**Radio-controlled bait boat: product brief**

**Who and why**
- Carp anglers who want bait placed well beyond casting range, and a landing net or line towed out and let go.
- The boat carries loose bait out, drops it on command and comes home.

**Market**
- 4,000 boats a year.
- Middle-priced: cost matters, but a boat lost on the lake costs us more.

**Performance**
- Payload: 3 kg of bait a trip, dropped all at once.
- Walking pace, about 3 km/h, with a full load.
- Turns on the spot.
- Four hours' fishing on one charge.
- Radio reach of 500 m over open water.
- Tow release holds a steady pull of 60 N.
- Stays upright when loaded and while dropping.
- 10,000 drops without a repair.

**Size and handling**
- At most 650 × 350 mm, and 340 mm high with aerials off, to fit our carry bag.
- At most 5 kg with battery, without bait.
- Carried in one hand; the carrying point takes 70 N.
- Battery comes out at the bank without tools.

**Environment and safety**
- Fresh water, weed, rain and sun; set down on gravel.
- Electronics stay dry.
- No opening to a propeller passes a 12 mm finger probe.

**Must work with**
- Our 433 MHz handset.
- Our charger, plug 5.5 × 2.1 mm, with the battery left in the boat.

**Shop and suppliers**
- The usual circle of a tackle and model-boat maker: machine shop, printing, composites, sheet and wire work, plastics forming and moulding, castings, rubber, textiles, electronics and finishing.

**Design reasoning**

**What 3 kg does to a small boat**

The bait weighs about 70% as much as the boat, and it leaves in one go. The hull must float sensibly with it and without it, and the propellers must stay under water after the drop. I take wet groundbait as the heavy case: 3 kg fills about 2.6 litres. Boat and bait together come to about 7.3 kg, or 72 N.

I put the bait's centre at x 441 (mm aft of the bow) and balance it with the battery at x 158. The hull keeps its full beam down to the chine, against rolling. The drives and their guards reach 54 mm below the keel.

**Main choices**

| Question | Chosen | Alternative | Why it loses |
|---|---|---|---|
| Dropping bait | Hopper tipped over the stern by springs | Bottom doors | They need seals under water or soak the bait, and drop it just ahead of the propellers |
| Power to tip | Springs and a latch | Geared servo | 3 × 9.81 × 0.101 m = 3.0 N m, too much for the tow release's 2 N m servo; a slow lift also holds the bait high for longer |
| Steering | Two propellers | One propeller and a rudder | It turns the boat only while also driving it ahead |
| Motors | Sealed pods outside | Inboard motors with shaft tubes | A worn tube seal leaks onto the electronics; a worn pod seal costs one motor |
| Shell | Injection moulding | Thermoforming | It can't form the seal's tongue and groove, the ribs or the screw bosses in one piece |

**Throwing the bait before the boat can roll**

The hinge is high, at z 203, close to the bait's own height of z 196, so the bait hardly moves aft as it starts to rise. The hopper tips 105°. Its 65° rear ramp then falls at 40°, so that wet bait can slide out.

Two torsion springs give 2.3 N m each when shut and 0.5 N m when tipped. At 40° they still give about 3.2 N m, while the bait needs 3.0 × cos 36° = 2.4 N m. The rest lifts the hopper and covers friction. The wire is 2.5 mm square, because at equal width its section modulus is 1.7 times that of round wire, and the hinge leaves limit the width. Plain bending stress is 6 × 2,300 / 2.5³ = 883 MPa, before curvature. Two rotary dampers leave the first 40° nearly free, then brake harder by degrees.

An empty hopper pulls up on its latch with at most 4.6 / 0.187 = 25 N. A 5 mm pin overlaps the strike by 3 mm and retracts 4 mm. I estimate 17 N to draw it. Straight from a pack run down to 9 V, the solenoid would give only 28 × (9 / 12)² = 16 N, so a converter on the main board feeds it a steady 12 V, at which it gives 28 N. The strike's 20° cone pushes the pin back on closing, so latching needs no power.

**Thrust, steering and weed**

Each pod drives a 60 mm propeller of 48 mm pitch directly. The motor is rated 0.23 N m at 7,160 rpm, which is 172 W. With bait aboard, the main board holds it to 2,100 rpm, or 35 rev/s. With a torque coefficient of 0.05, the propeller then needs 0.05 × 1,000 × 35² × 0.06⁵ = 0.05 N m. I estimate 5 N thrust each. The full 0.23 N m is freed only for the empty run home and gives about 5 × 0.23 / 0.05 = 23 N, still a light axial load for the 5 × 13 × 4 ball bearings. Astern, thrust is held to 2.5 N. To turn on the spot, one propeller pushes ahead and one astern with 2.5 N each, which gives 2 × 2.5 × 0.068 = 0.34 N m.

The shafts rise 10° toward the bow, which puts the propellers deep. Each tunnel roof dips behind its propeller to keep air out. A cage surrounds pod and propeller, and its prongs bar the tunnel ahead.

**Keeping the inside dry**

A tongue on the hull presses a 3 mm silicone cord to 2.3 mm, a squeeze of 23%. All 24 rim screws stand outside the cord, in blind bosses. The hopper sits in a closed well, which keeps spilled water out of the hull; nylon washers seal the screw holes in its sill. The hatch opens 140 mm; the 70 × 115 mm pack measures 130 mm across its rounded corners. Three thumb screws close the lid.

**Carrying and towing**

Boat and bait weigh slightly more than the 70 N asked of the handle, and I take a jerked lift as twice their 72 N. The 8 mm handle spans 134 mm. Taken as simply supported, 144 × 134 / 4 / 50.3 = 96 MPa, under the 110 MPa at which 6061-T4 yields. Each of its two screws pulls on a 2 mm aluminium plate under the deck, which spreads the load beyond the moulded foot. The plates are bedded in sealant.

A curved 4 × 2 mm pin holds the tow loop between two steel cheeks. Over their 16 mm centres, 60 × 16 / 4 / 2.67 = 90 MPa; the fork's 10 × 2 mm neck, 12 mm from the pull, sees 60 × 12 / 6.67 = 108 MPa. Annealed 304 yields at 205 MPa. The cheeks take the pull; the servo only swings the pin.

**Materials and processes at 4,000 a year**

| Pieces | Material | Process and what it asks |
|---|---|---|
| Deck, hull, lid, hopper, battery tray, board box and cover, lamp bezels | ABS | Injection moulding: 2 mm main walls, draft, thin ribs |
| Propellers, guards, thumb knobs | PA6-GF30 | Injection moulding; knobs over their screws |
| Lenses, gauge window | PC | Injection moulding |
| Hinge leaves, damper brackets | Aluminium 5052-H32 | Laser, bend, anodise: one sheet thickness, clinch nuts |
| Clamp plate, latch plate, handle plates, heat spreader | Aluminium 5052-H32 | Laser: flat pieces |
| Handle | Aluminium 6061-T4 | Bent bar; slotted seats take up scatter in its span |
| Hopper springs | Stainless 301 | Coiled square wire |
| Strike; spring arbors | Acetal | Turned; moulded |
| Hinge pin, latch pin, net shaft | Stainless 303 | Turned |
| Pod housing | Aluminium A380 | Die-cast, then seats bored |
| Pod cap; propeller shaft | Aluminium 6061-T6; stainless 316 | Turned; seal journal plunge-ground, so no turning lead pumps water in |
| Tow fork, hook, backing plate | Stainless 304 | Laser; fork bent |
| Bushes; latch boot | Brass C360; silicone | Turned; pressed |
| Gaskets; battery pad | EPDM; foam | Die-cut |

I buy the motors' active parts, bearings, seals, dampers, solenoid, servo, controllers, battery, connectors and aerials. The main board is our own, on FR4.

**Wiring and access**

The pack feeds the board through a 50 A fuse. A three-core lead runs down each side to its pod's gland. Deck and lid wiring end in two in-line plugs within reach of the hatch. Once these, the aerial sockets and the rim screws are undone, the deck can come off.

**Building it**

Pods are built first, then screwed to the hull with the guards and tow release. Tray, controllers and board follow. Hopper and hinge are assembled lying open, where the springs are wound least, and screwed into the deck from below. The deck goes on, the plugs are joined through the hatch, and the lid closes.

**Against the brief**

- **Payload:** room for 3 kg of wet groundbait, met; its throw is to be tested. Missed for dry pellets, of which 2.6 litres is only 1.8 kg. 3 kg of pellets needs 3 / 1.8 × 2.6 = 4.3 litres and a larger boat; would the buyer accept 1.8 kg?
- **Loaded speed:** to be tested. 35 × 0.048 = 1.7 m/s before slip, against 0.8 m/s wanted.
- **Turning on the spot:** to be tested, with 0.34 N m available.
- **Four hours:** to be tested. At a mean draw of 50 W the pack lasts 11.1 × 18 / 50 = 4.0 h, with no reserve. The main board therefore slows the run home whenever the past hour's mean passes 40 W; at that mean, four hours take 4 × 40 = 160 Wh of the pack's 200 and leave a fifth for age and cold.
- **Radio reach:** to be tested, with two 433 MHz radios and 200 mm aerials.
- **Tow, 60 N:** met at the pin and the neck, 90 and 108 MPa against 205; the fork's plate round the bush is to be worked out, and the transom joint is to be tested.
- **Upright:** missed if the hopper sticks half open; otherwise to be tested. I estimate a metacentric height of 36 mm loaded, falling to 13 mm at 30° of tip. A hopper stuck half open under 3 kg could capsize the boat, or sink its stern as the bait swings aft. The hull must be widened and lengthened within the bag's 650 × 350 mm until a loaded hopper can stand at any angle; both sizes are to be worked out, and add drag.
- **10,000 drops:** to be tested. I estimate 100,000 for the springs, but with no margin at that figure.
- **Size:** met, 575 × 310 × 304 mm without aerials, against 650 × 350 × 340 mm.
- **Mass:** met by this model. The specified mass is 3.8 kg; my sum of the pieces is nearer 4.3 kg, still under 5 kg. The larger hull must fit in the 0.7 kg left, which is to be checked.
- **Handle, 70 N:** met in the bar, which stands a jerked lift of 144 N; its moulded feet, and the deck over their plates, are to be tested at that load.
- **Battery out by hand:** met, with thumb screws and a strap. It is a close fit: the latch solenoid stands under the hatch's aft edge and leaves the pack about 6 mm of play.
- **Dry electronics:** to be tested for leaks. The well has no drain and is tipped dry ashore.
- **Finger probe:** not shown yet. The widest gap is about 11 mm against 12 mm, a thin margin that moulding scatter and the give of the prongs could use up; both must be worked out, or the prongs set closer.
- **Weed, sun and gravel:** to be tested. Plain ABS embrittles in sunlight, so the shell needs a UV-stabilised grade, which isn't specified yet.
- **Handset and charger:** the 5.5 × 2.1 mm charging socket fits, met; the buyer must say whether the charger gives the 12.6 V that the pack needs; the radio link is to be tested.
- **Cost:** not costed. Against loss on the lake, the model has no foam to float a flooded hull; that and the response to a lost signal must be settled.

One further risk stays open: loaded stability depends on the main board's thrust limit. The larger hull must stand full thrust when loaded, or the limit needs an independent back-up.

**Held back by hull and pellets**

The model that follows doesn't have the larger hull yet. That hull, the buyer's answers on pellets and charger, and the points still open above hold up its release.

design.py (build123d, millimetres) builds the pieces and their assembly, and ends with product, the parts list, where each made piece names the folder of its shop programs. Its other words: bodies: what moves as one, the first standing still; joins: how the copies of a body hold; joints: a tree, each at 0 in the pose drawn; after: joints that move first; holds_by: the pair that keeps a setting, or hand, or load; stops: copies that meet at the end of a range; springs: their two ends; cables: drawn only; order: each copy with the way it comes from, and how far; show: about six seconds of the product at work; comes_out: pulls right out; carries: the load of its use; yearly: how many are made in a year; spec: the ratings, loads, sizes and flows of such a product; drives: what moves each axis; tools: tool points with their payload; balances: it walks, flies, swims or balances. Part 1 of 3:

FILE: design.py
"""Radio-controlled bait boat: moulded deck and hull, two submerged drive pods, a sprung stern hopper and a net release.
x runs aft from the bow tip, y to starboard, z up from the bottom of the propeller guards."""

import functools
import math

from build123d import *

LENGTH, BEAM, HEIGHT = 575, 310, 250
KEEL_Z = 54  # the drives hang below the keel, so that they stay under water when the bait has gone
TOP_Z = KEEL_Z + HEIGHT
WALL, DRAFT, SHEET_T = 2, 2, 1.5
BOSS_D, PILOT_D, CLEAR_D = 6.2, 2.3, 3.4  # for 2.9 thread-forming screws and M3
FIN_T, FIN_DRAFT = 1.1, 0.6  # inner ribs, at their free edge
ROOT_R, SHUT_OFF = WALL / 2, 4  # the inside corners of the mouldings, and the lean of faces on which their moulds shut

# Lines plan: the control points of each fair line, from the stem to the stern corner, starboard side
RIM_LINE = ((0, 0), (34, 84), (82, 156), (189, 165), (374, 157), (LENGTH, 145))
TIER1_FOOT = ((31, 0), (52, 92), (109, 122), (206, 144), (376, 126), (562, 120))
TIER1_TOP = ((66, 0), (88, 88), (139, 115), (229, 118), (387, 117), (560, 112))
TIER2_FOOT = ((86, 0), (111, 60), (156, 108), (241, 103), (392, 102), (559, 98))
TIER2_TOP = ((104, 0), (127, 55), (171, 87), (252, 84), (397, 88), (556, 86))
STEM_ROUND, CORNER_ROUND = 4, 7
SKIRT_Z, RIM_EDGE_Z, RIM_Z, TIER1_Z, TIER2_Z, DECK_Z = 161, 173, 176, 217, 219, 246
RIM_SLOPE = 9.5
FOREDECK = ((84, 221), (150, 242), (205, 247.5))  # the arc that runs the upper tier down to a wedge

FLANGE_Z, FLANGE_T, FLANGE_INSET = 162.2, 2.3, 2.6
TRANSOM_X = 559
SHEER_LINE = ((22, 0), (47, 80), (92, 144), (192, 153), (373, 146), (TRANSOM_X, 134))
# The hull keeps its full beam down to the chine, against rolling; its deep forefoot carries the pack, and its flat after half the bait
WATER_Z, WATER_LINE = 114, ((58, 0), (78, 76), (128, 138), (190, 154), (378, 145), (TRANSOM_X, 132.5))
CHINE_Z, CHINE_LINE = 85, ((96, 0), (112, 78), (140, 125), (190, 149), (400, 141), (TRANSOM_X, 131))
BILGE_LINE, BILGE_FLAT = ((374, 0), (377, 46), (385, 106), (398, 134), (440, 130), (TRANSOM_X, 129)), 10

# Rim joint: a tongue on the hull's flange presses a 3 cord into a 3.8 x 2.3 gland in the deck, with the screws outside it
CORD_D, GROOVE_W, GROOVE_H, SEAL_INSET, SCREW_INSET = 3, 3.8, 2.3, 11.6, 6.3
RIB_T, RIB_H, GROOVE_Z = 1.4, 3.5, RIM_Z - WALL
SIDE_SCREWS, STERN_SCREWS_Y = 10, (-100, -38, 38, 100)

# Hatch
LID_X, LID_R, LID_Z, LID_SKIRT_Z = 246, 83, 266, 247
HATCH_R, COLLAR_T, HATCH_GROOVE_Z = 70.5, 2.4, 262
SPONGE_D, SPONGE_W, SPONGE_H = 4, 4.6, 2.7  # the hatch's sponge cord and its gland
EAR_CIRCLE_R, EAR_ANGLES, EAR_D, EAR_Z, POST_Z, POST_D = 91, (60, 180, 300), 14, 262.5, 260, 9
KNOB_D, KNOB_H, KNOB_SEAT = 12.5, 15.5, 9.5
BUTTON_D = 16  # standard 16 mm panel button
GAUGE_X, GAUGE_L, GAUGE_W, GAUGE_SCREW_Y, GAUGE_Z, GAUGE_RECESS, GAUGE_BEVEL = 35, 22, 34, 24, 257.5, 1, 2.5
DIMPLE, DIMPLE_D, DIMPLE_DEPTH = (-27, -59), 9, 0.7  # in the top of the lid

# Deck fittings
HANDLE_X, HANDLE_Y, HANDLE_D, HANDLE_BEND, HANDLE_Z, HANDLE_TAP = 343, 67, 8, 17, 261, 11
HANDLE_FOOT = ((23, 256), (16, 265))  # diameter and top of each step
HANDLE_PLATE, HANDLE_PLATE_T = (-12, 27, 14), 2  # under each foot: its reach outboard and inboard of the screw, and its half width
HANDLE_FLOAT = 1  # its sockets and screw holes are this much longer across the boat, for the scatter of the bent bar's span
ANTENNA_X, ANTENNA_Y, ANTENNA_PAD_Z, ANTENNA_H = 316, 66, 248, 200
SMA_D, SMA_PITCH, SMA_THREAD, SMA_NUT_H, SMA_CRIMP, ANTENNA_HOLE_D = 6.35, 0.706, 13, 2, 12, 6.5  # SMA, 1/4-36
LAMP_POD_X, LAMP_POD_Y, LAMP_POD_Z, LAMP_POD_R = 153, 68, 233, 12.5
BOW_LAMP, STERN_LAMP = (153.2, 73.5, 232), (560.9, 95, 189)
LAMP_D, LAMP_L, LAMP_FLANGE_D, BEZEL_H, LENS_D, LENS_AT = 9, 6, 12.5, 4.5, 8, 3.1

# Hopper and its well
HOPPER_FRONT, HOPPER_REAR, HOPPER_Y, HOPPER_TOP, HOPPER_CORNER = 370, 557, 86, 252, 9
HOPPER_LIP_Z, HOPPER_SLOPE_X, HOPPER_SLOPE_R = 241, 530, 25
HOPPER_FLOOR, RAMP_ANGLE, LEDGE_X, LEDGE_Z = 110, 65, (503, 539), 215  # deep enough for 2.6 litres, which is 3 kg of wet groundbait
BAIT_CENTRE = (441, 0, 196)  # of a full hopper
COAMING_Z, COAMING_X = 233, 372
COAMING_FALL = 3  # the roof under the coaming falls aft, so that it stays wide enough to be rounded
WELL_GAP, WELL_FLOOR, SILL_Z = 2, HOPPER_FLOOR - 3, 191  # the well follows the hopper; aft of it the hinge stands on a sill
SILL_RIBS_X, SILL_RIB_H, SILL_BOSS_D = (511, 533, 554), 13, 7.5  # a grid under the sill carries the hinge's springs
TAB_X, TAB_W, TAB_T = 340, 24, 3.5
BROW_W, BROW_T, GUSSET_X, GUSSET_Y, GUSSET_Z = 6, 3, 349, 10.4, 194  # under the tab and along the front wall

# Hopper hinge
HINGE_X, HINGE_Z, HINGE_PIN_D, TIP_ANGLE = 542, 203, 5, 105  # high, so that the bait hardly moves aft as it rises; tipped, the ramp falls at 40 degrees
HINGE_T, HINGE_R = 2, 2
LEAF_X, LEAF_Y, BASE_Y, KNUCKLE_R, TONGUE_Y, LEAF_TAIL, BASE_TAIL = 505, 41.2, 43.5, 6.5, 38, 5.6, 15
LEDGE_SCREWS_X, BASE_SCREW_Y, DAMPER_Y = (511, 528), 25, 65
HINGE_SCREWS, HOPPER_SCREWS, DAMPER_SCREWS = ([(x, way * y) for way in (-1, 1) for x in xs] for xs, y in ((SILL_RIBS_X[:2], BASE_SCREW_Y), (LEDGE_SCREWS_X, 14), (LEDGE_SCREWS_X, DAMPER_Y)))
PIN_HOLE_D, CLINCH_D = HINGE_PIN_D + 0.25, 4.2  # M3 clinch nut
CUSHION_X, CUSHION_Y, CUSHION_D, CUSHION_H = 414, 60, 10, 2
WIRE_W, COIL_R, COIL_TURNS, SPRING_LEG, SPRING_PRELOAD = 2.5, 7.7, 13, 28, 138  # square wire: a round one that fits between the leaves would tire
COIL_PITCH = 2.7  # close-wound: square wire swells on the inside of the coil
ARBOR_D, ARBOR_L, ARBOR_FLANGE_D = 12.3, 41, 16  # the arbor carries the coil, and keeps it off the leaves
DAMPER_D, DAMPER_L, STUB_D, STUB_FLATS, STUB_L, STUB_PLAY = 20, 22, 12, 8, 4, 0.15  # rotary vane damper
BRACKET_FOOT, BRACKET_EYE = (-9.5, -5.5), (10, 7.5)  # the foot's free corner; the eye's reach and half height

# Hopper latch
STRIKE_X, STRIKE_D, STRIKE_HEAD_D, STRIKE_LAND, STRIKE_CONE, STRIKE_TIP_D = 362, 7, 17, 1.5, 14, 6.6
LATCH_Z, LATCH_PIN_D, LATCH_NOSE, LATCH_OVERLAP, LATCH_STROKE, LATCH_BUSH_D = 221, 5, 0.8, 3, 4, 10  # the bush is threaded M10 x 1
SLEEVE_D, SLEEVE_L = 7, 10  # polymer plain bearing 5 x 7 x 10
NICHE_X, NICHE_W, NICHE_Z, LATCH_NUT, LATCH_NUT_H = 346, 27, 191, 16, 5
SOLENOID_X, SOLENOID_SIZE, SOLENOID_WALL, SOLENOID_SCREW_X = 300.5, (45, 30, 26), 2.5, 10  # open frame, size 1245
PLUNGER_D, PLUNGER_L, PLUNGER_OUT, CLEVIS_W, CLEVIS_L, CROSS_PIN_D, CROSS_PIN_AT = 12, 40, 10, 3.2, 8, 2, -3.5
LATCH_PLATE_Z, LATCH_PLATE_T, NUT_SEAT_X = LATCH_Z + SOLENOID_SIZE[2] / 2, 2, NICHE_X - 0.2
LATCH_SCREWS = [(x, y) for x in (324, 337) for y in (-20, 20)]

# Drives
PROP_X, DRIVE_Y, DRIVE_Z, PROP_D, PROP_PITCH, BLADES = 531, 68, 36, 60, 48, 4
SHAFT_RAKE = 10  # the shafts rise toward the bow: the propellers lie deep, and their thrust lifts the stern
# Tunnel and pod are measured along and square to the shaft, from the pod's rear face
TUNNEL_R, TUNNEL_X, TUNNEL_RAMP_R, TUNNEL_DIP_X, TUNNEL_DIP = 33, -68, 150, 23, 15
SEAT_Z, SEAT_T, GASKET_T, GASKET_SET, SEAT_HOLES = 30.5, 2.5, 1.5, 1.25, (12.8, 3.6)  # the holes are drawn upright, and pass gland and screws at the rake
POD_D, POD_L, STATOR_D, STATOR_SEAT, STACK_L, ROTOR_D = 37, 63, 32, 45, 28, 17
GLAND_X, FOOT_SCREWS_X = -48, (-29, -9)
FOOT_Z = SEAT_Z - GASKET_SET
BEARING_BORE, BEARING_D, BEARING_W, NOSE_BEARING_X = 5, 13, 4, -54  # 695 ball bearing
BEARING_SEAT, JOURNAL_D, END_FLOAT = BEARING_D + 0.02, BEARING_BORE - 0.02, 0.2  # the rear bearing is bonded, the nose bearing's outer ring floats
SPIGOT_L, CAP_L, CAP_SCREW_X, MOUTH_D, MOUTH_L = 11, 6, -3.2, 33, 5.5  # the mouth is wider, so that the O-ring passes the screw holes
CAP_RING, CAP_RING_X, CAP_GROOVE_D, CAP_GROOVE_W = (29, 1.5), -8.6, 29.6, 2  # O-ring 29 x 1.5, squeezed by a fifth
LIP_SEAL_D, LIP_SEAL_W, LIP_SEAL_END = 10, 4, 2  # radial shaft seal 5 x 10 x 4
RUN_OUT_D, RUN_OUT_W = 4.6, 1  # groove at the shoulder of the ground journal
SHAFT_D, PROP_BORE, HUB_X, HUB_L, HUB_D, SHAFT_END = 6, 4, 8, 14, 12, 28
SHIM_D, SHIM_T, DRIVE_PIN_D, DRIVE_PIN_L, DRIVE_PIN_AT, HUB_SLOT = 8, 1, 1.5, 8, 2, 3.5  # the hub seats on a DIN 988 shim, and a cross pin drives it
GUARD_X, GUARD_L, GUARD_T, GUARD_BAR, GUARD_LEAN, GUARD_RAKES = 489, 130, 3, 4.5, 3, (50, SHUT_OFF)  # lean of the sides and rakes of nose and tail, from upright
BAR_W, BAR_PITCH, PRONG_R, PRONG_RISE, GUARD_SCREW_X, GUARD_SCREW_Y = 3.2, 11, 28, 15, 44, 40

# Net release: measured along its shaft from the outside of the transom
NET_Z, NET_SWING, FORK_T, FORK_GAP, FORK_H, FORK_SPAN = 148, 58, 2, 14, 15, (-28, -13)
HOOK_R, HOOK_W, HOOK_AT, HOOK_FLATS, HOOK_FLOAT, SLOT_PLAY = 22, 4, 10, 6, 0.5, 0.4
NET_SHAFT_D, NET_BUSH_D, SPACER_L = 8, 11, 20
SPLINE_D, SPLINE_ROOT, SPLINE_TEETH = 5.9, 5.4, 25  # 25T servo spline
SERVO_HOLES = [(x, y) for x in (-14, 34) for y in (-5, 5)]  # standard servo, 48 x 10
NET_PLATE = (-20, 40, 10)  # from, to and half height
TRANSOM_T = WALL * (math.cos(math.radians(DRAFT)) + math.sin(math.radians(DRAFT)))
SERVO_AT = -TRANSOM_T - SHEET_T - SPACER_L

# Equipment in the hull
BATTERY, TRAY_X, TRAY_Z, TRAY_H, PAD_T, STRAP_W, PULL_LOOP = (70, 115, 58), 158, 96, 16, 4, 20, (52, 20, 25)  # forward, to balance the bait
XT60, TERMINAL, SOCKET_X, PLUG_Y = (15.6, 8.2, 16), (18, 24, 12), 29, 25  # on the pack, under the hatch: one block for the XT60 socket, one for the charging socket
TRAY_POST_X, TRAY_POST_Y, STRINGER_END = 21, 40, 276
TRAY_SCREWS = [(x, y) for x in (-TRAY_POST_X, TRAY_POST_X) for y in (-TRAY_POST_Y, TRAY_POST_Y)]
SPREADER_X, SPREADER_Z, SPREADER = 242, 85, (64, 140, 2)
SPREADER_SCREWS = [(x, y) for x in (-27, 27) for y in (-62, 62)]
ESC, ESC_X, ESC_Y, ESC_EAR, FUSE_X, FUSE_EAR = (26, 48, 13), 9, 44, 18, -23, 27
SUPPLY_PLUG_Y, MOTOR_PLUG_Y, MOTOR_PLUG, PLUG_DEPTH = -14, 19, (15, 6, 16), 7  # on a controller
BOX_X, BOX_Z, BOX, BOX_LUGS = 325, 95, (88, 118, 32), [(x, y) for x in (-20, 20) for y in (-66, 66)]
COVER_SCREWS, COVER_T = [(x, y) for x in (-34, 34) for y in (-65, 65)], 1.8
# In-line connectors of 4.2 pitch on the box's cover, in reach from the hatch: the place of each, and its leads from port to starboard
INLINE = {"Deck": (28, ("port bow lamp", "port stern lamp", "starboard stern lamp", "latch", "starboard bow lamp")), "Lid": (-28, ("switch", "gauge"))}
INLINE_X, INLINE_PITCH, INLINE_L, INLINE_H, INLINE_GRIP, INLINE_BOSS_H = -41, 4.2, 24, 11.6, 10, 7
PORT_H, PORT_FRONT, PORT_REAR, PORT_SIDE = 13, 90, 58, 46  # cable notches
BOARD, BOARD_Z, BOARD_SCREWS = (80, 110, 1.6), 10, [(x, y) for x in (-35.5, 35.5) for y in (-50.5, 50.5)]
# On the main board: the two pads of each pair of power leads (plus, minus), the JST XH sockets (x, y, turn) and the radios
POWER_PADS = {"battery": ((-26, -6), (-26, 6)), "port": ((-26, -30), (-26, -38.8)), "starboard": ((-26, 30), (-26, 38.8))}
SOCKETS_2 = {"port bow lamp": (-14, -50, 0), "switch": (-3, -50, 0), "starboard bow lamp": (-14, 50, 0), "latch": (-3, 50, 0), "gauge": (8, 50, 0),
             "port stern lamp": (35, -20, 90), "starboard stern lamp": (35, 20, 90)}
SOCKETS_3 = {"port": (-35, -19, 90), "starboard": (-35, 19, 90), "servo": (35, 0, 90)}
RADIOS, PLUG_H, RADIO_H = [(19, -35), (19, 35)], 9, 3.2


def tan(degrees):
    return math.tan(math.radians(degrees))


def polar(r, degrees):
    return r * math.cos(math.radians(degrees)), r * math.sin(math.radians(degrees))


def both(x, y, *z):
    """A place to port and its twin to starboard."""
    return [(x, -y, *z), (x, y, *z)]


def moved(spots, x):
    return [(x + u, v) for u, v in spots]


def pegs(spots, d, z0, z1, draft=0.0):
    """Upright bosses or core pins: d across at z0, opening out toward z1 by the draft."""
    up, far = (0, 0, 1 if z1 > z0 else -1), d / 2 + abs(z1 - z0) * tan(draft)
    planes = [Plane((x, y, z0), z_dir=up) for x, y in spots]
    return [Solid.make_cone(d / 2, far, abs(z1 - z0), p) if draft else Solid.make_cylinder(d / 2, abs(z1 - z0), p) for p in planes]


def pilots(spots, z0, z1):
    """Drafted holes for thread-forming screws that enter at z0."""
    return pegs(spots, PILOT_D + 0.08, z0, z1, -0.55)


def fin(length, z0, z1, rake=FIN_DRAFT):
    """A drafted rib along x, about the origin: length long at its free edge z0, with its ends raked out toward z1."""
    with BuildPart() as part:
        for z in (z0, z1):
            with BuildSketch(Plane.XY.offset(z)):
                Rectangle(length + 2 * abs(z - z0) * tan(rake), FIN_T + 2 * abs(z - z0) * tan(FIN_DRAFT))
        loft(ruled=True)
    return part.part


def rod(d, start, end):
    way = Vector(end) - Vector(start)
    return Solid.make_cylinder(d / 2, way.length, Plane(start, z_dir=way))


def turned(profile):
    """A solid of revolution about z, from the (r, z) corners of its half section."""
    with BuildPart() as part:
        with BuildSketch(Plane.XZ):
            Polygon(*profile, align=None)
        revolve(axis=Axis.Z)
    return part.part


def across(profile, reach=BEAM):
    """A side profile of (x, z) corners, drawn out across the boat."""
    with BuildPart() as part:
        with BuildSketch(Plane.XZ):
            Polygon(*profile, align=None)
        extrude(amount=reach / 2, both=True)
    return part.part


def tub(x0, x1, half_width, radius, z0, z1, draft, floor_radius=0.0):
    """A drafted block with round corners, of the given plan at z0 and opening out toward z1."""
    with BuildPart() as part:
        with BuildSketch(Plane.XY.offset(z0)):
            with Locations(((x0 + x1) / 2, 0)):
                RectangleRounded(x1 - x0, 2 * half_width, radius)
        block = extrude(amount=z1 - z0, mode=Mode.PRIVATE)
        sides = [f for f in block.faces() if abs(f.normal_at().Z) < 0.5]
        add(block.solid().draft(sides, Plane((0, 0, z0), z_dir=(0, 0, z0 - z1)), draft))
        if floor_radius:
            fillet(part.edges().group_by(Axis.Z)[0 if z1 > z0 else -1], floor_radius)
    return part.part


def rounded(corners):
    """A flat outline from its corners (x, y, radius)."""
    with BuildSketch() as flat:
        Polygon(*[(x, y) for x, y, _ in corners], align=None)
        for x, y, r in corners:
            if r:
                fillet(flat.vertices().sort_by_distance((x, y, 0))[0], r)
    return flat.sketch


def sharp_edges(solid, way):
    """The edges at which a solid's faces meet at more than 30 degrees: its outside corners (way 1) or its inside corners (-1)."""
    sides = {}
    for face in solid.faces():
        for edge in face.edges():
            sides.setdefault(edge, []).append((face.normal_at(edge @ 0.5), edge % 0.5))
    return [edge for edge, ((normal, along), *others) in sides.items() if others and way * normal.cross(others[0][0]).dot(along) > 0.5]


def inset(line, d):
    """The line that runs d inside another."""
    ring = [Vector(x, y) for x, y in ((line[1][0], -line[1][1]), *line, (line[-1][0], -line[-1][1]))]
    normals = [Vector((b - a).Y, -(b - a).X).normalized() for a, b in zip(ring, ring[1:])]
    return tuple(tuple(p + (m + n) * (d / (1 + m.dot(n))))[:2] for p, m, n in zip(ring[1:], normals, normals[1:]))


def spans(z, line):
    """Control points of the six curves of a level: stem, side, corner, stern, corner, side."""
    q = [Vector(x, y, z) for x, y in line]
    first = q[0] + (q[1] - q[0]).normalized() * STEM_ROUND
    last = q[-1] + (q[-2] - q[-1]).normalized() * CORNER_ROUND
    stern = q[-1] - Vector(0, min(CORNER_ROUND, q[-1].Y * 0.6), 0)
    port = lambda points: [Vector(p.X, -p.Y, p.Z) for p in reversed(points)]
    side, corner = [first, *q[1:-1], last], [last, q[-1], stern]
    return [[*port([first]), q[0], first], side, corner, [stern, *port([stern])], port(corner), port(side)]


def outline(z, line):
    return Wire([Edge.make_bezier(*points) for points in spans(z, line)])


def lofted(levels):
    """A solid lofted through levels (z, line, blend): straight from one to the next, and rounded over blend to each side of a level."""
    nets = [spans(z, line) for z, line, _ in levels]

    def toward(k, j):
        (z, line, blend), (other_z, other, _) = levels[k], levels[j]
        t = min(blend / math.hypot(other[4][1] - line[4][1], other_z - z), 0.48)
        return [[p + (q - p) * t for p, q in zip(a, b)] for a, b in zip(nets[k], nets[j])]

    bands = [(toward(k, k + 1), toward(k + 1, k)) for k in range(len(levels) - 1)]
    bands += [(toward(k, k - 1), nets[k], toward(k, k + 1)) for k, level in enumerate(levels) if level[2]]
    faces = [Face.make_bezier_surface([[tuple(p) for p in row] for row in rows]) for band in bands for rows in zip(*band)]
    return Solid(Shell(faces + [Face(outline(z, line)) for z, line, _ in (levels[0], levels[-1])]))


def rim(z, d, blend=0):
    """A level that lies d inside the deck's edge."""
    return z, inset(RIM_LINE, d), blend


def transom_x(z):
    return TRANSOM_X - (FLANGE_Z - z) * tan(DRAFT)


@functools.cache
def rim_screws():
    """Place and outward heading of each rim screw."""
    line = inset(RIM_LINE, SCREW_INSET)
    side = Edge.make_bezier(*spans(0, line)[1])
    spots = [(side @ t, side % t) for t in (0.035 + 0.91 * k / (SIDE_SCREWS - 1) for k in range(SIDE_SCREWS))]
    spots = [(round(p.X, 1), way * round(p.Y, 1), way * (math.degrees(math.atan2(t.Y, t.X)) + 90)) for p, t in spots for way in (-1, 1)]
    return spots + [(LENGTH - SCREW_INSET, y, 0) for y in STERN_SCREWS_Y]


ATHWART = Rot(0, 0, 90)
EARS = [polar(EAR_CIRCLE_R, a) for a in EAR_ANGLES]
DRIVE = Pos(PROP_X, 0, DRIVE_Z) * Rot(0, SHAFT_RAKE, 0) * Pos(-HUB_X - HUB_L / 2, 0, 0)
PODS = [Pos(0, y, 0) * DRIVE for y in (-DRIVE_Y, DRIVE_Y)]
GUARD_SCREWS = [(x, y) for x in (-GUARD_SCREW_X, GUARD_SCREW_X) for y in (-GUARD_SCREW_Y, GUARD_SCREW_Y)]
GUARD_BOSSES = [(GUARD_X + x, side + y) for side in (-DRIVE_Y, DRIVE_Y) for x, y in GUARD_SCREWS]
NET = Plane((transom_x(NET_Z), 0, NET_Z), x_dir=(0, 1, 0), z_dir=(1, 0, -tan(DRAFT))).location


# ---------------------------------------------------------------- deck and hull

def lamp_pods(depth):
    """The two ridges that carry the bow lamps and run out in the side of the upper tier."""
    r, foot = LAMP_POD_R - depth, TIER1_Z - 6 - depth
    with BuildPart() as pods:
        with BuildSketch(Plane.YZ.offset(LAMP_POD_X - 5)):
            with BuildLine():
                shoulder = CenterArc((LAMP_POD_Y, LAMP_POD_Z), r, 17, 146)
                spread = ((shoulder @ 0).Y - foot) * tan(17)
                Polyline(shoulder @ 1, ((shoulder @ 1).X - spread, foot), ((shoulder @ 0).X + spread, foot), shoulder @ 0)
            make_face()
        extrude(amount=115, dir=(1, -0.02, -0.02))
        split(bisect_by=Plane((LAMP_POD_X + depth, 0, LAMP_POD_Z), z_dir=(1, 0, -tan(DRAFT))))
        mirror(about=Plane.XZ)
    return pods.part


def bucket(grow, floor, shelf, shelf_r, tail):
    """The hopper's shape, grown all round. Its front is an arc about the hinge, so that it swings out of the well;
    from the floor a ramp rises to the height shelf, where the corners (x, z) of the tail go on."""
    top, slope = HOPPER_TOP + 5, math.radians(DRAFT)
    front = lambda z: HOPPER_FRONT + (HOPPER_TOP - z) * tan(DRAFT)
    ramp = lambda z: (LEDGE_X[0] - (LEDGE_Z - z) / tan(RAMP_ANGLE), z)
    side = lambda z: HOPPER_Y + grow - (HOPPER_TOP - z) * tan(DRAFT)
    swing = (HINGE_X - front(HINGE_Z)) * math.cos(slope)
    knee, toe = (HINGE_X - swing * math.cos(slope), HINGE_Z - swing * math.sin(slope)), (HINGE_X - math.sqrt(swing ** 2 - (HINGE_Z - floor) ** 2), floor)
    with BuildPart() as form:
        with BuildSketch(Plane.XZ) as profile:
            with BuildLine():
                Polyline(toe, ramp(floor), ramp(shelf), *tail, (front(tail[-1][1]), tail[-1][1]), knee)
                TangentArc(knee, toe, tangent=(tan(DRAFT), -1))
            make_face()
            for corner, radius in ((toe, HOPPER_CORNER + 3), (ramp(floor), HOPPER_CORNER + 3), (ramp(shelf), shelf_r), (tail[0], HOPPER_CORNER + 3)):
                fillet(profile.vertices().sort_by_distance((*corner, 0))[0], radius)
            if grow:
                offset(amount=grow, kind=Kind.INTERSECTION)
        extrude(amount=HOPPER_Y + 10, both=True)
        with BuildSketch(Plane.YZ):
            Polygon((-side(floor - 10), floor - 10), (side(floor - 10), floor - 10), (side(top), top), (-side(top), top), align=None)
        extrude(amount=2 * LENGTH, mode=Mode.INTERSECT)
        fillet([e for e in form.edges() if abs(e.center().Y) > HOPPER_Y / 2 and e.center().Z < top - 1], HOPPER_CORNER + grow)
    return form.part


@functools.cache
def pocket(depth):
    """The hopper's pocket in the deck, with the sill that runs out at the stern."""
    return bucket(WELL_GAP + depth, WELL_FLOOR + WELL_GAP, SILL_Z + WELL_GAP, 7, [(LENGTH + 40, SILL_Z + WELL_GAP), (LENGTH + 40, TOP_Z)])


def well(depth):
    """What the hopper's well takes out of the deck: the pocket, the lowered coaming and the niche for the strike."""
    step = COAMING_X - 0.4 * depth, COAMING_Z - depth
    return [pocket(depth),
            across([step, (LENGTH + 40, step[1] - COAMING_FALL * depth / WALL), (LENGTH + 40, step[1] + 26), (step[0] - 24, step[1] + 26)]),
            tub(NICHE_X + (LATCH_Z - NICHE_Z) * tan(1) - depth, HOPPER_FRONT + 10, NICHE_W / 2 + depth, 2 + depth, NICHE_Z - depth, HOPPER_TOP, 1, 1 + depth)]


@functools.cache
def deck_form(depth):
    """The deck as a solid, depth under its outer face. The room inside it has the two ribs of the rim seal's groove."""
    outer, inner, low = SEAL_INSET - GROOVE_W / 2, SEAL_INSET + GROOVE_W / 2, GROOVE_Z - RIB_H
    levels = [rim(SKIRT_Z - 2 * depth, 0.95 * depth), rim(RIM_EDGE_Z - depth, 0.4 + depth, 2.5 - depth / 2)]
    if depth == WALL:
        levels += [rim(GROOVE_Z - 0.7, outer - RIB_T), rim(low, outer - RIB_T + 0.1), rim(low, outer - 0.1), rim(GROOVE_Z, outer),
                   rim(GROOVE_Z, inner), rim(low, inner + 0.1), rim(low, inner + RIB_T - 0.1), rim(GROOVE_Z, inner + RIB_T)]
    else:
        levels += [rim(RIM_Z - depth, RIM_SLOPE + depth / 4, 3 - depth)]
    levels += [(z - depth, inset(line, depth + d), blend) for z, line, d, blend in (
        (RIM_Z, TIER1_FOOT, 0, 2), (TIER1_Z, TIER1_TOP, 0, 4.5 - depth / 2), (TIER2_Z, TIER2_FOOT, 0, 2), (DECK_Z, TIER2_TOP, 0, 3), (DECK_Z, TIER2_TOP, 8, 0))]
    with BuildPart() as form:
        add(lofted(levels))
        with BuildSketch(Plane.XZ):
            with BuildLine():
                arc = ThreePointArc(*[(x + depth / 4, z - depth) for x, z in FOREDECK])
                Polyline(arc @ 1, ((arc @ 1).X, TOP_Z), ((arc @ 0).X, TOP_Z), arc @ 0)
            make_face()
        extrude(amount=BEAM / 2, both=True, mode=Mode.SUBTRACT)
        fillet(form.faces().filter_by(GeomType.CYLINDER)[0].edges(), 3 - depth / 2)
        add(lamp_pods(depth))
        for cut in well(depth):
            add(cut, mode=Mode.SUBTRACT)
        if depth == WALL:
            fillet([e for e in sharp_edges(form.part, 1) if e.center().Z > RIM_Z], ROOT_R)  # where lamp pods, niche, coaming and sill meet the skin
        (d0, z0), (d1, z1) = HANDLE_FOOT
        roof = z1 - (z1 - HANDLE_Z + 2.5) * depth / WALL
        with Locations(*both(HANDLE_X, HANDLE_Y)):
            add(turned([(0, DECK_Z - 5), (d0 / 2 + 0.6 - depth, DECK_Z - 5), (d0 / 2 - depth, z0 - 1 - depth), (d0 / 2 - 1 - depth, z0 - depth), (d1 / 2 + 0.3 - depth, z0 - depth),
                        (d1 / 2 - depth, roof - 0.8), (d1 / 2 - 0.8 - depth + depth / 4, roof), (0, roof)]))
        if not depth:
            fillet([e for e in sharp_edges(form.part, -1) if e.geom_type == GeomType.CIRCLE and abs(e.arc_center.X - HANDLE_X) < 1], ROOT_R)
    return form.part


def lamp_seats(out):
    """The four lamps' holes with their spot faces, from out in front of each."""
    return [rod(LAMP_FLANGE_D + 0.3, (x + way * out, y, z), (x, y, z)) + rod(LAMP_D + 0.1, (x, y, z), (x - way * 3, y, z))
            for way, lamp in ((-1, BOW_LAMP), (1, STERN_LAMP)) for x, y, z in both(*lamp)]


def latch_hole(out):
    """The latch bush's hole, with a spot face for its nut."""
    seat = (NUT_SEAT_X, 0, LATCH_Z)
    return rod(LATCH_BUSH_D + 0.1, (NICHE_X - 3, 0, LATCH_Z), seat) + rod(LATCH_NUT + 3, seat, (NICHE_X + out, 0, LATCH_Z))


def handle_slots(d, depth):
    """A slot d wide in each of the handle's feet, from its seat up or down by depth."""
    with BuildPart() as slots:
        with BuildSketch(Plane.XY.offset(HANDLE_Z)):
            with Locations(*both(HANDLE_X, HANDLE_Y)):
                SlotCenterToCenter(HANDLE_FLOAT, d, rotation=90)
        extrude(amount=depth, taper=-1)
    return slots.solids()


def deck_sockets():
    """The blind holes that open upward, for the handle's ends."""
    return handle_slots(HANDLE_D + 0.2, 5)


SILL_RIB_Z = SILL_Z - WALL - SILL_RIB_H


def sill_ribs():
    """The grid under the sill, tied into the well's ramp and walls, with a boss for each of the hinge's screws."""
    top, x0, x1 = SILL_Z + 3, LEDGE_X[0] - 30, SILL_RIBS_X[-1]
    with BuildPart() as grid:
        with Locations(*[((x0 + x1) / 2, way * y) for way in (-1, 1) for y in (BASE_SCREW_Y, DAMPER_Y)]):
            add(fin(x1 - x0, SILL_RIB_Z, top))
        with Locations(*[Pos(x, 0) * ATHWART for x in SILL_RIBS_X]):
            add(fin(2 * HOPPER_Y - 3 * WALL, SILL_RIB_Z, top))
        add(pegs(HINGE_SCREWS + DAMPER_SCREWS, SILL_BOSS_D, SILL_RIB_Z, SILL_Z - 1, FIN_DRAFT))
        add(pocket(WALL / 4), mode=Mode.SUBTRACT)
    return grid.part


def sill_holes():
    return pegs(HINGE_SCREWS + DAMPER_SCREWS, CLEAR_D - 0.2, SILL_Z, SILL_RIB_Z, FIN_DRAFT)


@functools.cache
def make_deck():
    under, flange_top = DECK_Z - WALL, FLANGE_Z + FLANGE_T
    screws, posts = [(x, y) for x, y, _ in rim_screws()], moved(EARS, LID_X)
    with BuildPart() as deck:
        add(deck_form(0))
        add(pegs([(LID_X, 0)], 2 * (HATCH_R + COLLAR_T), HATCH_GROOVE_Z - SPONGE_H, DECK_Z - 4, 1))
        fillet(deck.edges(Select.NEW), ROOT_R)
        add(pegs(posts, POST_D, POST_Z, DECK_Z - 9, 1) + pegs(both(ANTENNA_X, ANTENNA_Y), 14, ANTENNA_PAD_Z, DECK_Z - 1, 10))
        add(deck_form(WALL), mode=Mode.SUBTRACT)
        add(split(pocket(WALL) - pocket(0), Plane.XY.offset(SKIRT_Z), Keep.BOTTOM, mode=Mode.PRIVATE))  # the well goes on down into the hull, and is tipped dry ashore
        add(pegs([(LID_X, 0)], 2 * HATCH_R, HATCH_GROOVE_Z, DECK_Z - 5, -0.7), mode=Mode.SUBTRACT)
        # blind bosses for rim and latch
        add(pegs(screws, BOSS_D - 0.2, flange_top, RIM_EDGE_Z + 0.5, 1) + pegs(LATCH_SCREWS, BOSS_D, LATCH_PLATE_Z + LATCH_PLATE_T, under + 1, 1))
        add(sill_ribs())
        with Locations(*[Pos(x, y) * Rot(0, 0, heading) for x, y, heading in rim_screws()]):
            add(tub(2, SCREW_INSET - 1.3, 0.6, 0.2, flange_top + 0.5, RIM_EDGE_Z - 0.8, 1))
        add(pegs(screws, PILOT_D, flange_top, flange_top + 8) + deck_sockets() + sill_holes() + pegs(LATCH_SCREWS, PILOT_D, LATCH_PLATE_Z, under + 0.2), mode=Mode.SUBTRACT)
        # seats for the M4 inserts, and holes for the handle's screws, the SMA sockets, the lamps and the latch bush
        add(pegs(posts, 5, POST_Z, POST_Z - 6) + [pegs([(x, y)], 4.3, DECK_Z + (0.5 if x > LID_X else -2.5), POST_Z - 6, 1)[0] for x, y in posts], mode=Mode.SUBTRACT)
        add(handle_slots(5.3, -4) + pegs(both(ANTENNA_X, ANTENNA_Y), ANTENNA_HOLE_D, under - 1, ANTENNA_PAD_Z), mode=Mode.SUBTRACT)
        add(lamp_seats(BEZEL_H) + [latch_hole(1)], mode=Mode.SUBTRACT)
    return deck.part


def tunnel(depth):
    """The starboard propeller tunnel, with the flat seat for the pod's foot in its roof. It curves up out of the bottom, and its roof dips behind the propeller, to keep the air out."""
    with BuildSketch(Plane.YZ.offset(TUNNEL_X)) as section:
        with BuildLine():
            roof = CenterArc((0, 0), TUNNEL_R + depth, 3, 174)
            spread = ((roof @ 0).Y + TUNNEL_R) * tan(3)
            Polyline(roof @ 1, ((roof @ 1).X - spread, -TUNNEL_R), ((roof @ 0).X + spread, -TUNNEL_R), roof @ 0)
        make_face()
    seat, x0, x1, end = SEAT_Z + SEAT_T * depth / WALL, depth - POD_L, -depth, LENGTH - PROP_X + HUB_L
    with BuildPart() as way:
        extrude(section.sketch, amount=end - TUNNEL_X, dir=(1, 0, 0))
        revolve(section.sketch, Axis((TUNNEL_X, 0, TUNNEL_R - TUNNEL_RAMP_R), (0, -1, 0)), 58)
        add(across([(x0, seat), (x1, seat), (x1 + 3, seat + 6), (x0 - 3, seat + 6)]), mode=Mode.SUBTRACT)
        start, crown = TUNNEL_DIP_X - 3 / tan(TUNNEL_DIP), TUNNEL_R + 3 + depth / math.cos(math.radians(TUNNEL_DIP))
        add(across([(start, crown), (end + 1, crown - (end + 1 - start) * tan(TUNNEL_DIP)), (end + 1, crown)]), mode=Mode.SUBTRACT)
    return PODS[1] * way.part


@functools.cache
def hull_form(depth):
    """The hull as a solid, depth under its outer face. The outside has the flange, with the tongue that presses the rim seal."""
    def level(z, line, blend, d=0):
        return z + depth, inset((*line[:-1], (transom_x(z), line[-1][1])), depth + d), blend

    levels = [level(KEEL_Z, BILGE_LINE, 0, BILGE_FLAT), level(KEEL_Z, BILGE_LINE, 6 - depth), level(CHINE_Z, CHINE_LINE, 12 - depth), level(WATER_Z, WATER_LINE, 16), level(FLANGE_Z, SHEER_LINE, 0 if depth else 1.4 * ROOT_R)]
    top, tongue, half = FLANGE_Z + FLANGE_T, GROOVE_Z - GROOVE_H, RIB_T / 2
    if depth:
        levels += [level(RIM_Z, SHEER_LINE, 0, -0.5)]
    else:
        levels += [rim(FLANGE_Z, FLANGE_INSET + 0.1), rim(top, FLANGE_INSET), rim(top, SEAL_INSET - half - 0.15, ROOT_R), rim(tongue, SEAL_INSET - half),
                   rim(tongue, SEAL_INSET + half), rim(top, SEAL_INSET + half + 0.15)]
    with BuildPart() as form:
        add(lofted(levels))
        way = tunnel(depth)
        add([way, way.mirror(Plane.XZ)], mode=Mode.SUBTRACT)
        fillet([e for e in sharp_edges(form.part, 1) if e.center().Z < CHINE_Z], ROOT_R + WALL - depth)  # the tunnels' mouths
    return form.part


def transom_holes(out, into):
    """Holes for the net release: its bush and its four screws."""
    spots = [((NET * Pos(x, y, -1)).position, d) for (x, y), d in (((0, 0), NET_BUSH_D + 0.2), *((spot, CLEAR_D) for spot in SERVO_HOLES))]
    return [rod(d, p - Vector(into, 0, 0), p + Vector(out, 0, 0)) for p, d in spots]


def guard_pilots():
    return pegs(GUARD_BOSSES, PILOT_D, KEEL_Z, KEEL_Z + 8)


def hull_ribs():
    """Two stringers and two floors tie the battery's posts to each other and to the bottom; the box's posts have gussets."""
    top, bow = TRAY_Z - 4, TRAY_X - BATTERY[0]
    with BuildPart() as ribs:
        with Locations(*both((bow + STRINGER_END) / 2, TRAY_POST_Y)):
            add(fin(STRINGER_END - bow, top, KEEL_Z))
        knee = TRAY_X + TRAY_POST_X + BOSS_D
        add(across([(knee, top), (SPREADER_X - SPREADER[0] / 2 + 4, SPREADER_Z - 5), (STRINGER_END, KEEL_Z + 6), (STRINGER_END + 5, KEEL_Z + 6), (STRINGER_END + 5, top)]), mode=Mode.SUBTRACT)
        with Locations(*[Pos(TRAY_X + x, 0) * ATHWART for x in (-TRAY_POST_X, TRAY_POST_X)]):
            add(fin(BEAM, top, KEEL_Z))
        with Locations(*[Pos(x, y) * turn for x, y in moved(BOX_LUGS, BOX_X) for turn in (Location(), ATHWART)]):
            add(fin(BOSS_D - 2, BOX_Z - 10, KEEL_Z, 20))
    return ribs.part


@functools.cache
def make_hull():
    mounts = ((moved(TRAY_SCREWS, TRAY_X), TRAY_Z, 8.5), (moved(SPREADER_SCREWS, SPREADER_X), SPREADER_Z, 8.5), (moved(BOX_LUGS, BOX_X), BOX_Z, 8.5))  # spots, top, hole depth
    with BuildPart() as bosses:
        add([peg for spots, top, _ in mounts for peg in pegs(spots, BOSS_D - 0.2, top, KEEL_Z, 0.7)])
        add(hull_ribs())
        add(hull_form(WALL / 2), mode=Mode.INTERSECT)
    with BuildPart() as hull:
        add(hull_form(0))
        add(hull_form(WALL), mode=Mode.SUBTRACT)
        add(bosses.part.solids() + pegs(GUARD_BOSSES, BOSS_D, KEEL_Z + 10, KEEL_Z + 1, 1))
        add([peg for spots, top, deep in mounts for peg in pilots(spots, top, top - deep)] + guard_pilots(), mode=Mode.SUBTRACT)
        add(pegs([(x, y) for x, y, _ in rim_screws()], CLEAR_D, FLANGE_Z - 1, FLANGE_Z + FLANGE_T + 1) + transom_holes(3, 3), mode=Mode.SUBTRACT)
        for x, d in ((GLAND_X, SEAT_HOLES[0]), *((x, SEAT_HOLES[1]) for x in FOOT_SCREWS_X)):
            middle = (DRIVE * Pos(x, 0, SEAT_Z + SEAT_T / 2)).position
            add(pegs(both(middle.X, DRIVE_Y), d, middle.Z - 4, middle.Z + 4), mode=Mode.SUBTRACT)
    return hull.part


def make_rim_seal():
    edges = outline(*rim(GROOVE_Z - GROOVE_H / 2, SEAL_INSET)[:2]).edges()
    path = Wire([edge.trim(k / n, (k + 1) / n) for edge in edges for n in [math.ceil(edge.length / 60)] for k in range(n)])
    with BuildPart() as seal:
        with BuildSketch(Plane(path @ 0, z_dir=path % 0)):
            Circle(CORD_D / 2)
        sweep(path=path)
    return seal.part


# ---------------------------------------------------------------- hatch

def lid_form(depth):
    """The lid with its three ears as a solid, depth under its outer face."""
    foot = LID_SKIRT_Z - depth
    with BuildPart() as form:
        with BuildSketch(Plane.XZ) as section:
            Polygon((0, foot), (LID_R - depth + depth * tan(DRAFT), foot), (LID_R - 0.6 - depth, LID_Z - 2.5 - depth), (56, LID_Z - depth), (0, LID_Z - depth), align=None)
            fillet([v for v in section.vertices() if v.X > 70 and v.Y > LID_SKIRT_Z + 5], 5 - depth)
            fillet([v for v in section.vertices() if 50 < v.X < 60], 150)
        revolve(axis=Axis.Z)
        r = EAR_D / 2 - depth
        with Locations(*[Rot(0, 0, a) for a in EAR_ANGLES]):
            add(tub(LID_R - 12, EAR_CIRCLE_R + r, r, r - 0.5, EAR_Z - (EAR_Z - POST_Z) * depth / WALL, foot, 1, 0.8 - depth / 4))
    return form.part


def make_lid():
    floor, under = HATCH_GROOVE_Z, LID_Z - WALL
    with BuildPart() as lid:
        add(lid_form(0))
        add(lid_form(WALL), mode=Mode.SUBTRACT)
        # groove for the hatch seal
        a, b, low = HATCH_R + (COLLAR_T - SPONGE_W) / 2, HATCH_R + (COLLAR_T + SPONGE_W) / 2, floor - SPONGE_D
        add(turned([(a - RIB_T, floor + 1.5), (a - RIB_T + 0.1, low), (a - 0.1, low), (a, floor), (b, floor), (b + 0.1, low), (b + RIB_T - 0.1, low), (b + RIB_T, floor + 1.5)]))
        add(pegs(both(GAUGE_X, GAUGE_SCREW_Y), 4.8, GAUGE_Z, under + 1, 1))
        add(pegs(both(GAUGE_X, GAUGE_SCREW_Y), 1.7, GAUGE_Z, under) + pegs(EARS, 4.5, POST_Z - 1, EAR_Z) + pegs([(0, 0)], BUTTON_D + 0.2, under - 1, LID_Z), mode=Mode.SUBTRACT)
        with BuildSketch(Plane.XY.offset(under)):
            with Locations((GAUGE_X, 0)):
                RectangleRounded(GAUGE_L, GAUGE_W, 2)
        extrude(amount=WALL, mode=Mode.SUBTRACT)
        for z, grow in ((LID_Z - GAUGE_RECESS, 0), (LID_Z, GAUGE_BEVEL)):
            with BuildSketch(Plane.XY.offset(z)):
                with Locations((GAUGE_X, 0)):
                    RectangleRounded(GAUGE_L + 2 * grow, GAUGE_W + 2 * grow, 2 + grow)
        loft(ruled=True, mode=Mode.SUBTRACT)
        add(pegs([DIMPLE], DIMPLE_D - 2, LID_Z - 0.8 - DIMPLE_DEPTH, LID_Z, 45), mode=Mode.SUBTRACT)
    return lid.part


def make_gauge_window():
    with BuildPart() as window:
        with BuildSketch():
            RectangleRounded(GAUGE_L - 0.2, GAUGE_W - 0.2, 1.9)
        extrude(amount=WALL - GAUGE_RECESS, taper=1)
        with BuildSketch():
            RectangleRounded(GAUGE_L + 5, GAUGE_W + 5, 3)
        extrude(amount=-1.5, taper=1)
        add(tub(2 - GAUGE_L / 2, GAUGE_L / 2 - 2, GAUGE_W / 2 - 2, 1, -0.5, -1.5, 10), mode=Mode.SUBTRACT)
    return window.part


def make_thumb_knob():
    """Moulded over the head of an ISO 4762 M4 screw, whose socket it fills."""
    with BuildPart() as knob:
        add(turned([(0, 0), (KNOB_D / 2, 0), (KNOB_D / 2 - 0.25, KNOB_H - 0.8), (KNOB_D / 2 - 1, KNOB_H), (0, KNOB_H)]))
        with Locations((0, 0, KNOB_SEAT)):
            add(make_knob_screw(), mode=Mode.SUBTRACT)
    return knob.part


# ---------------------------------------------------------------- deck fittings

def make_handle():
    top = TOP_Z - HANDLE_D / 2 - HANDLE_Z
    with BuildPart() as handle:
        with BuildLine(Plane.YZ):
            FilletPolyline((-HANDLE_Y, 0), (-HANDLE_Y, top), (HANDLE_Y, top), (HANDLE_Y, 0), radius=HANDLE_BEND)
        with BuildSketch():
            with Locations((0, -HANDLE_Y)):
                Circle(HANDLE_D / 2)
        sweep()
        add(pegs(both(0, HANDLE_Y), 5, 0, HANDLE_TAP), mode=Mode.SUBTRACT)
    return handle.part


def make_handle_plate():
    """Spreads the pull of a handle screw over the underside of the deck; its long end points inboard."""
    return plate(pierced(oblong(*HANDLE_PLATE, 3), [(0, 0, 5.5)]), HANDLE_PLATE_T)


def make_lamp_bezel():
    """Holds a 5 mm LED from behind and the lens from the front; z = 0 lies on the deck."""
    with BuildPart() as bezel:
        add(turned([(2.55, -LAMP_L), (LAMP_D / 2 - 0.5, -LAMP_L), (LAMP_D / 2 - 0.08, -LAMP_L + 0.6), (LAMP_D / 2, 0), (LAMP_FLANGE_D / 2, 0), (LAMP_FLANGE_D / 2 - 0.15, BEZEL_H - 1),
                    (LAMP_FLANGE_D / 2 - 1, BEZEL_H), (LENS_D / 2 + 0.1, BEZEL_H), (LENS_D / 2 + 0.05, LENS_AT), (2.65, LENS_AT)]))
    return bezel.part


def make_lamp_lens():
    with BuildPart() as lens:
        with BuildSketch(Plane.XZ):
            with BuildLine():
                Polyline((0, 4), (0, 0), (LENS_D / 2, 0), (LENS_D / 2 - 0.05, 1.4))
                TangentArc((0, 4), (LENS_D / 2 - 0.05, 1.4), tangent=(1, 0))
            make_face()
        revolve(axis=Axis.Z)
    return lens.part


# ---------------------------------------------------------------- hopper

def hopper_form(depth):
    """The hopper as a solid, depth under its outer face, with a ledge at the rear under which the hinge lies."""
    rear = LEDGE_X[1] + (HOPPER_REAR - LEDGE_X[1]) * (TOP_Z - LEDGE_Z) / (HOPPER_LIP_Z - LEDGE_Z)
    return bucket(-depth, HOPPER_FLOOR, LEDGE_Z, 3, [(LEDGE_X[1], LEDGE_Z), (rear, TOP_Z)])


def over_hopper():
    """All that lies above the hopper's rim, which curves down toward the lip."""
    x0, x1, slope = TAB_X - 50, LENGTH + 30, (HOPPER_TOP - HOPPER_LIP_Z) / (HOPPER_REAR - HOPPER_SLOPE_X)
    with BuildPart() as room:
        with BuildSketch(Plane.XZ):
            add(rounded([(x0, HOPPER_TOP, 0), (HOPPER_SLOPE_X, HOPPER_TOP, HOPPER_SLOPE_R), (x1, HOPPER_TOP - slope * (x1 - HOPPER_SLOPE_X), 0), (x1, TOP_Z, 0), (x0, TOP_Z, 0)]))
        extrude(amount=BEAM / 2, both=True)
    return room.part

def make_hopper():
    with BuildPart() as gusset:
        for z, x, thick in ((GUSSET_Z, HOPPER_FRONT + WALL + 0.5, FIN_T), (HOPPER_TOP, GUSSET_X, FIN_T + 2 * (HOPPER_TOP - GUSSET_Z) * tan(FIN_DRAFT))):
            with BuildSketch(Plane.XY.offset(z)):
                with Locations((x, 0)):
                    Rectangle(HOPPER_FRONT + 2 * WALL - x, thick, align=(Align.MIN, Align.CENTER))
        loft(ruled=True)
    with BuildPart() as hopper:
        # a brow along the front wall and two gussets hold the tab against the springs and the thumb
        add(tub(HOPPER_FRONT - BROW_W, HOPPER_FRONT + 3 * HOPPER_CORNER, HOPPER_Y - 1, HOPPER_CORNER, HOPPER_TOP - BROW_T, HOPPER_TOP, DRAFT))
        Box(2 * LENGTH, 2 * GUSSET_Y, 2 * TOP_Z, mode=Mode.SUBTRACT)  # room for the strike
        with Locations(*both(0, GUSSET_Y)):
            add(gusset.part)
        add(hopper_form(0))
        add(hopper_form(WALL), mode=Mode.SUBTRACT)
        add(over_hopper(), mode=Mode.SUBTRACT)
        # the tab carries the strike, and a thumb presses on it to shut the hopper
        with BuildSketch(Plane.XY.offset(HOPPER_TOP)) as tab:
            Polygon((TAB_X, -TAB_W / 2 + 1), (HOPPER_FRONT + WALL, -TAB_W / 2 - 2), (HOPPER_FRONT + WALL, TAB_W / 2 + 2), (TAB_X, TAB_W / 2 - 1), align=None)
            fillet(tab.vertices().group_by(Axis.X)[0], 7)
        extrude(amount=TAB_T, taper=4)
        fillet([e for e in sharp_edges(hopper.part, -1) if (e.center().X < HOPPER_FRONT + WALL / 2 and abs(e.center().Y) < 1) or abs(e.center().Y) > TAB_W], ROOT_R)  # under tab and brow
        fillet([e for e in sharp_edges(hopper.part, -1) if e.center().Z < HOPPER_TOP - 4 * BROW_T and e.length > BROW_W], ROOT_R / 2)  # along the gussets
        add(pegs([(STRIKE_X, 0)], CLEAR_D, HOPPER_TOP, HOPPER_TOP + TAB_T) + pegs(HOPPER_SCREWS + DAMPER_SCREWS, CLEAR_D, LEDGE_Z, LEDGE_Z + WALL), mode=Mode.SUBTRACT)
    return hopper.part


BACK, FRONT = SILL_Z - HINGE_Z, LEAF_X - HINGE_X  # the back and the front edge of a leaf, from the hinge's axis
# Corners (x, z, radius) of the two leaves' flanges
LEAF_SIDE = [(FRONT, BACK, 0), (LEAF_TAIL, BACK, 0), (LEAF_TAIL, KNUCKLE_R, 4), (-8, KNUCKLE_R, 4), (FRONT, BACK + 9, 2)]
BASE_SIDE = [(FRONT, BACK, 0), (BASE_TAIL, BACK, 0), (BASE_TAIL, BACK + 9, 2), (KNUCKLE_R, KNUCKLE_R, 4), *LEAF_SIDE[3:]]
STOP_REACH = (-BACK - HINGE_T - BACK * math.cos(math.radians(TIP_ANGLE))) / math.sin(math.radians(TIP_ANGLE))
STOP_TONGUE = [(LEAF_TAIL, -TONGUE_Y, 0), (STOP_REACH, -TONGUE_Y, 1), (STOP_REACH, TONGUE_Y, 1), (LEAF_TAIL, TONGUE_Y, 0)]


def channel(y0, y1, side):
    """A channel from y0 to y1 outside, about the hinge's axis, whose flanges are cut to the sketch side."""
    with BuildPart() as part:
        with BuildSketch(Plane.YZ):
            with Locations(((y0 + y1) / 2, BACK + 20)):
                RectangleRounded(y1 - y0, 40, HINGE_R + HINGE_T)
                RectangleRounded(y1 - y0 - 2 * HINGE_T, 40 - 2 * HINGE_T, HINGE_R, mode=Mode.SUBTRACT)
        extrude(amount=50, both=True)
        extrude(Plane.XZ * side, amount=50, both=True, mode=Mode.INTERSECT)
    return part.part


def hinge_half(inside, side, nuts):
    with BuildPart() as leaf:
        add(channel(-inside - HINGE_T, inside + HINGE_T, pierced(side, [(0, 0, PIN_HOLE_D)])))
        add(pegs(moved(nuts, -HINGE_X), CLINCH_D, BACK, BACK + HINGE_T), mode=Mode.SUBTRACT)
    return leaf.part


def make_hinge_base():
    return hinge_half(BASE_Y, BASE_SIDE, HINGE_SCREWS)


def make_hinge_leaf():
    """Its tongue lands on the base when the hopper has tipped."""
    with BuildPart() as leaf:
        add(hinge_half(LEAF_Y, LEAF_SIDE, HOPPER_SCREWS))
        with BuildSketch(Plane.XY.offset(BACK)):
            add(rounded(STOP_TONGUE))
        extrude(amount=HINGE_T)
    return leaf.part


CLAMP_PLATE = ([(x, y, 3) for x, y in ((-4.3, -DAMPER_Y - 6), (21.3, -DAMPER_Y - 6), (21.3, DAMPER_Y + 6), (-4.3, DAMPER_Y + 6))],
               [(x, y, CLEAR_D) for x, y in moved(HOPPER_SCREWS + DAMPER_SCREWS, -LEDGE_SCREWS_X[0])])


def make_clamp_plate():
    """Spreads the springs' pull over the hopper's ledge."""
    return plate(pierced(*CLAMP_PLATE), HINGE_T)


BRACKET_Y = DAMPER_L / 2 + 0.3 + HINGE_T
BRACKET_SIDE = [(FRONT, BACK, 0), (BRACKET_FOOT[0], BACK, 0), (BRACKET_FOOT[0], -BRACKET_EYE[1], 0), (BRACKET_EYE[0], -BRACKET_EYE[1], 7), (*BRACKET_EYE, 7),
                (-BRACKET_EYE[0], BRACKET_EYE[1], 4), (FRONT, BACK + 9, 2)]
BRACKET_HOLES = [(x - HINGE_X, 0) for x in LEDGE_SCREWS_X]


def stub_section(play=0.0):
    with BuildSketch() as section:
        Circle(STUB_D / 2 + play)
        Rectangle(2 * STUB_D, STUB_FLATS + 2 * play, mode=Mode.INTERSECT)
    return section.sketch


def make_damper_bracket():
    """One on the deck holds a damper's body, and one upside down under the hopper turns its rotor."""
    with BuildPart() as bracket:
        add(channel(-3 * BRACKET_Y, BRACKET_Y, rounded(BRACKET_SIDE) - stub_section(STUB_PLAY)))
        split(bisect_by=Plane((0, BRACKET_FOOT[1], 0), z_dir=(0, 1, 0)))
        add(pegs(BRACKET_HOLES, CLINCH_D, BACK, BACK + HINGE_T), mode=Mode.SUBTRACT)
    return bracket.part


CLIP_Y, CLIP_GROOVE, CLIP_D, CLIP_T = BASE_Y + HINGE_T + 0.3, 4, 9, 0.7  # DIN 6799, 4
HINGE_PIN_END = CLIP_Y + 2.7


def make_hinge_pin():
    r = HINGE_PIN_D / 2
    end = [(r, CLIP_Y), (CLIP_GROOVE / 2, CLIP_Y), (CLIP_GROOVE / 2, CLIP_Y + CLIP_T + 0.05), (r, CLIP_Y + CLIP_T + 0.05), (r, HINGE_PIN_END - 0.4), (r - 0.4, HINGE_PIN_END), (0, HINGE_PIN_END)]
    return turned(end + [(x, -z) for x, z in reversed(end)])


def make_spring_arbor():
    return turned([(HINGE_PIN_D / 2 + 0.5, 0), (ARBOR_FLANGE_D / 2, 0), (ARBOR_FLANGE_D / 2 - 0.05, 1.3), (ARBOR_D / 2, 1.3), (ARBOR_D / 2 - 0.35, ARBOR_L - 0.6), (ARBOR_D / 2 - 0.85, ARBOR_L), (PIN_HOLE_D / 2, ARBOR_L)])


# The spring's legs spread until their tips bear on the two leaves
LEG_RISE = HINGE_Z - SILL_Z - HINGE_T - WIRE_W / 2
LEG_ANGLE = math.degrees(math.asin(LEG_RISE / math.hypot(SPRING_LEG, COIL_R)) - math.atan2(COIL_R, SPRING_LEG))
COIL_ANGLE = 360 * COIL_TURNS + 180 - 2 * LEG_ANGLE
COIL_L = COIL_PITCH * COIL_ANGLE / 360


def spring_ends():
    """Tip and root of the first leg, root and tip of the second."""
    first, last = Vector(*polar(COIL_R, LEG_ANGLE - 90), 0), Vector(*polar(COIL_R, 90 - LEG_ANGLE), COIL_L)
    return first - Vector(polar(SPRING_LEG, LEG_ANGLE)), first, last, last + Vector(polar(SPRING_LEG, 180 - LEG_ANGLE))


def make_hopper_spring():
    """A torsion spring of square wire that gives 2.3 N m when the hopper is shut, and 0.5 N m when it is tipped."""
    tip, first, last, end = spring_ends()
    with BuildPart() as spring:
        with BuildSketch(Plane.XZ):
            with Locations((COIL_R, COIL_L / 2)):
                Rectangle(WIRE_W + 0.02, COIL_L + WIRE_W + 0.02)
        revolve(axis=Axis.Z)
        for root, free in ((first, tip), (last, end)):
            with BuildSketch(Plane(root, x_dir=(0, 0, 1), z_dir=free - root)):
                Rectangle(WIRE_W, WIRE_W)
            extrude(amount=SPRING_LEG)
    return spring.part


# ---------------------------------------------------------------- hopper latch

STRIKE_L = HOPPER_TOP - LATCH_Z + LATCH_PIN_D / 2  # from the tab to the shoulder that the latch pin holds
PLUNGER_END = SOLENOID_X + SOLENOID_SIZE[0] / 2 + PLUNGER_OUT
LATCH_PIN_L = STRIKE_X - STRIKE_HEAD_D / 2 + LATCH_OVERLAP - PLUNGER_END
TONGUE_T, TONGUE_END, TONGUE_ROOT, TONGUE_HOLE_D = CLEVIS_W - 0.3, 1 - CLEVIS_L, 0.5, CROSS_PIN_D + 0.2
BUSH_SEAT, BUSH_END, BUSH_FLANGE_D, BUSH_RELIEF_D, BUSH_RELIEF_L = WALL + 0.1, 7.5, 16, 8.7, 1.5


def make_strike():
    """Acetal, so that the pin slides off it dry; its 20 degree cone pushes the pin back as the hopper shuts."""
    r, head, land = STRIKE_D / 2, STRIKE_HEAD_D / 2, STRIKE_L + STRIKE_LAND
    return turned([(0, 12), (1.5, 12), (1.5, 0), (r - 0.3, 0), (r, 0.3), (r, STRIKE_L), (head, STRIKE_L), (head, land), (STRIKE_TIP_D / 2, land + STRIKE_CONE), (0, land + STRIKE_CONE)])


def make_latch_pin():
    """Its tongue lies in the plunger's clevis with play, so that the sleeve alone guides it."""
    r = LATCH_PIN_D / 2 - 0.025
    with BuildPart() as pin:
        add(turned([(0, TONGUE_END), (r - 0.3, TONGUE_END), (r, TONGUE_END + 0.3), (r, LATCH_PIN_L - LATCH_NOSE / 2), (r - LATCH_NOSE, LATCH_PIN_L), (0, LATCH_PIN_L)]))
        with Locations(*[(way * (TONGUE_T / 2 + 1), 0, TONGUE_ROOT) for way in (-1, 1)]):
            Box(2, LATCH_PIN_D, CLEVIS_L, align=(Align.CENTER, Align.CENTER, Align.MAX), mode=Mode.SUBTRACT)
        add(cross_pin(TONGUE_HOLE_D), mode=Mode.SUBTRACT)
    return pin.part


def cross_pin(d):
    return rod(d, (-PLUNGER_D / 2, 0, CROSS_PIN_AT), (PLUNGER_D / 2, 0, CROSS_PIN_AT))
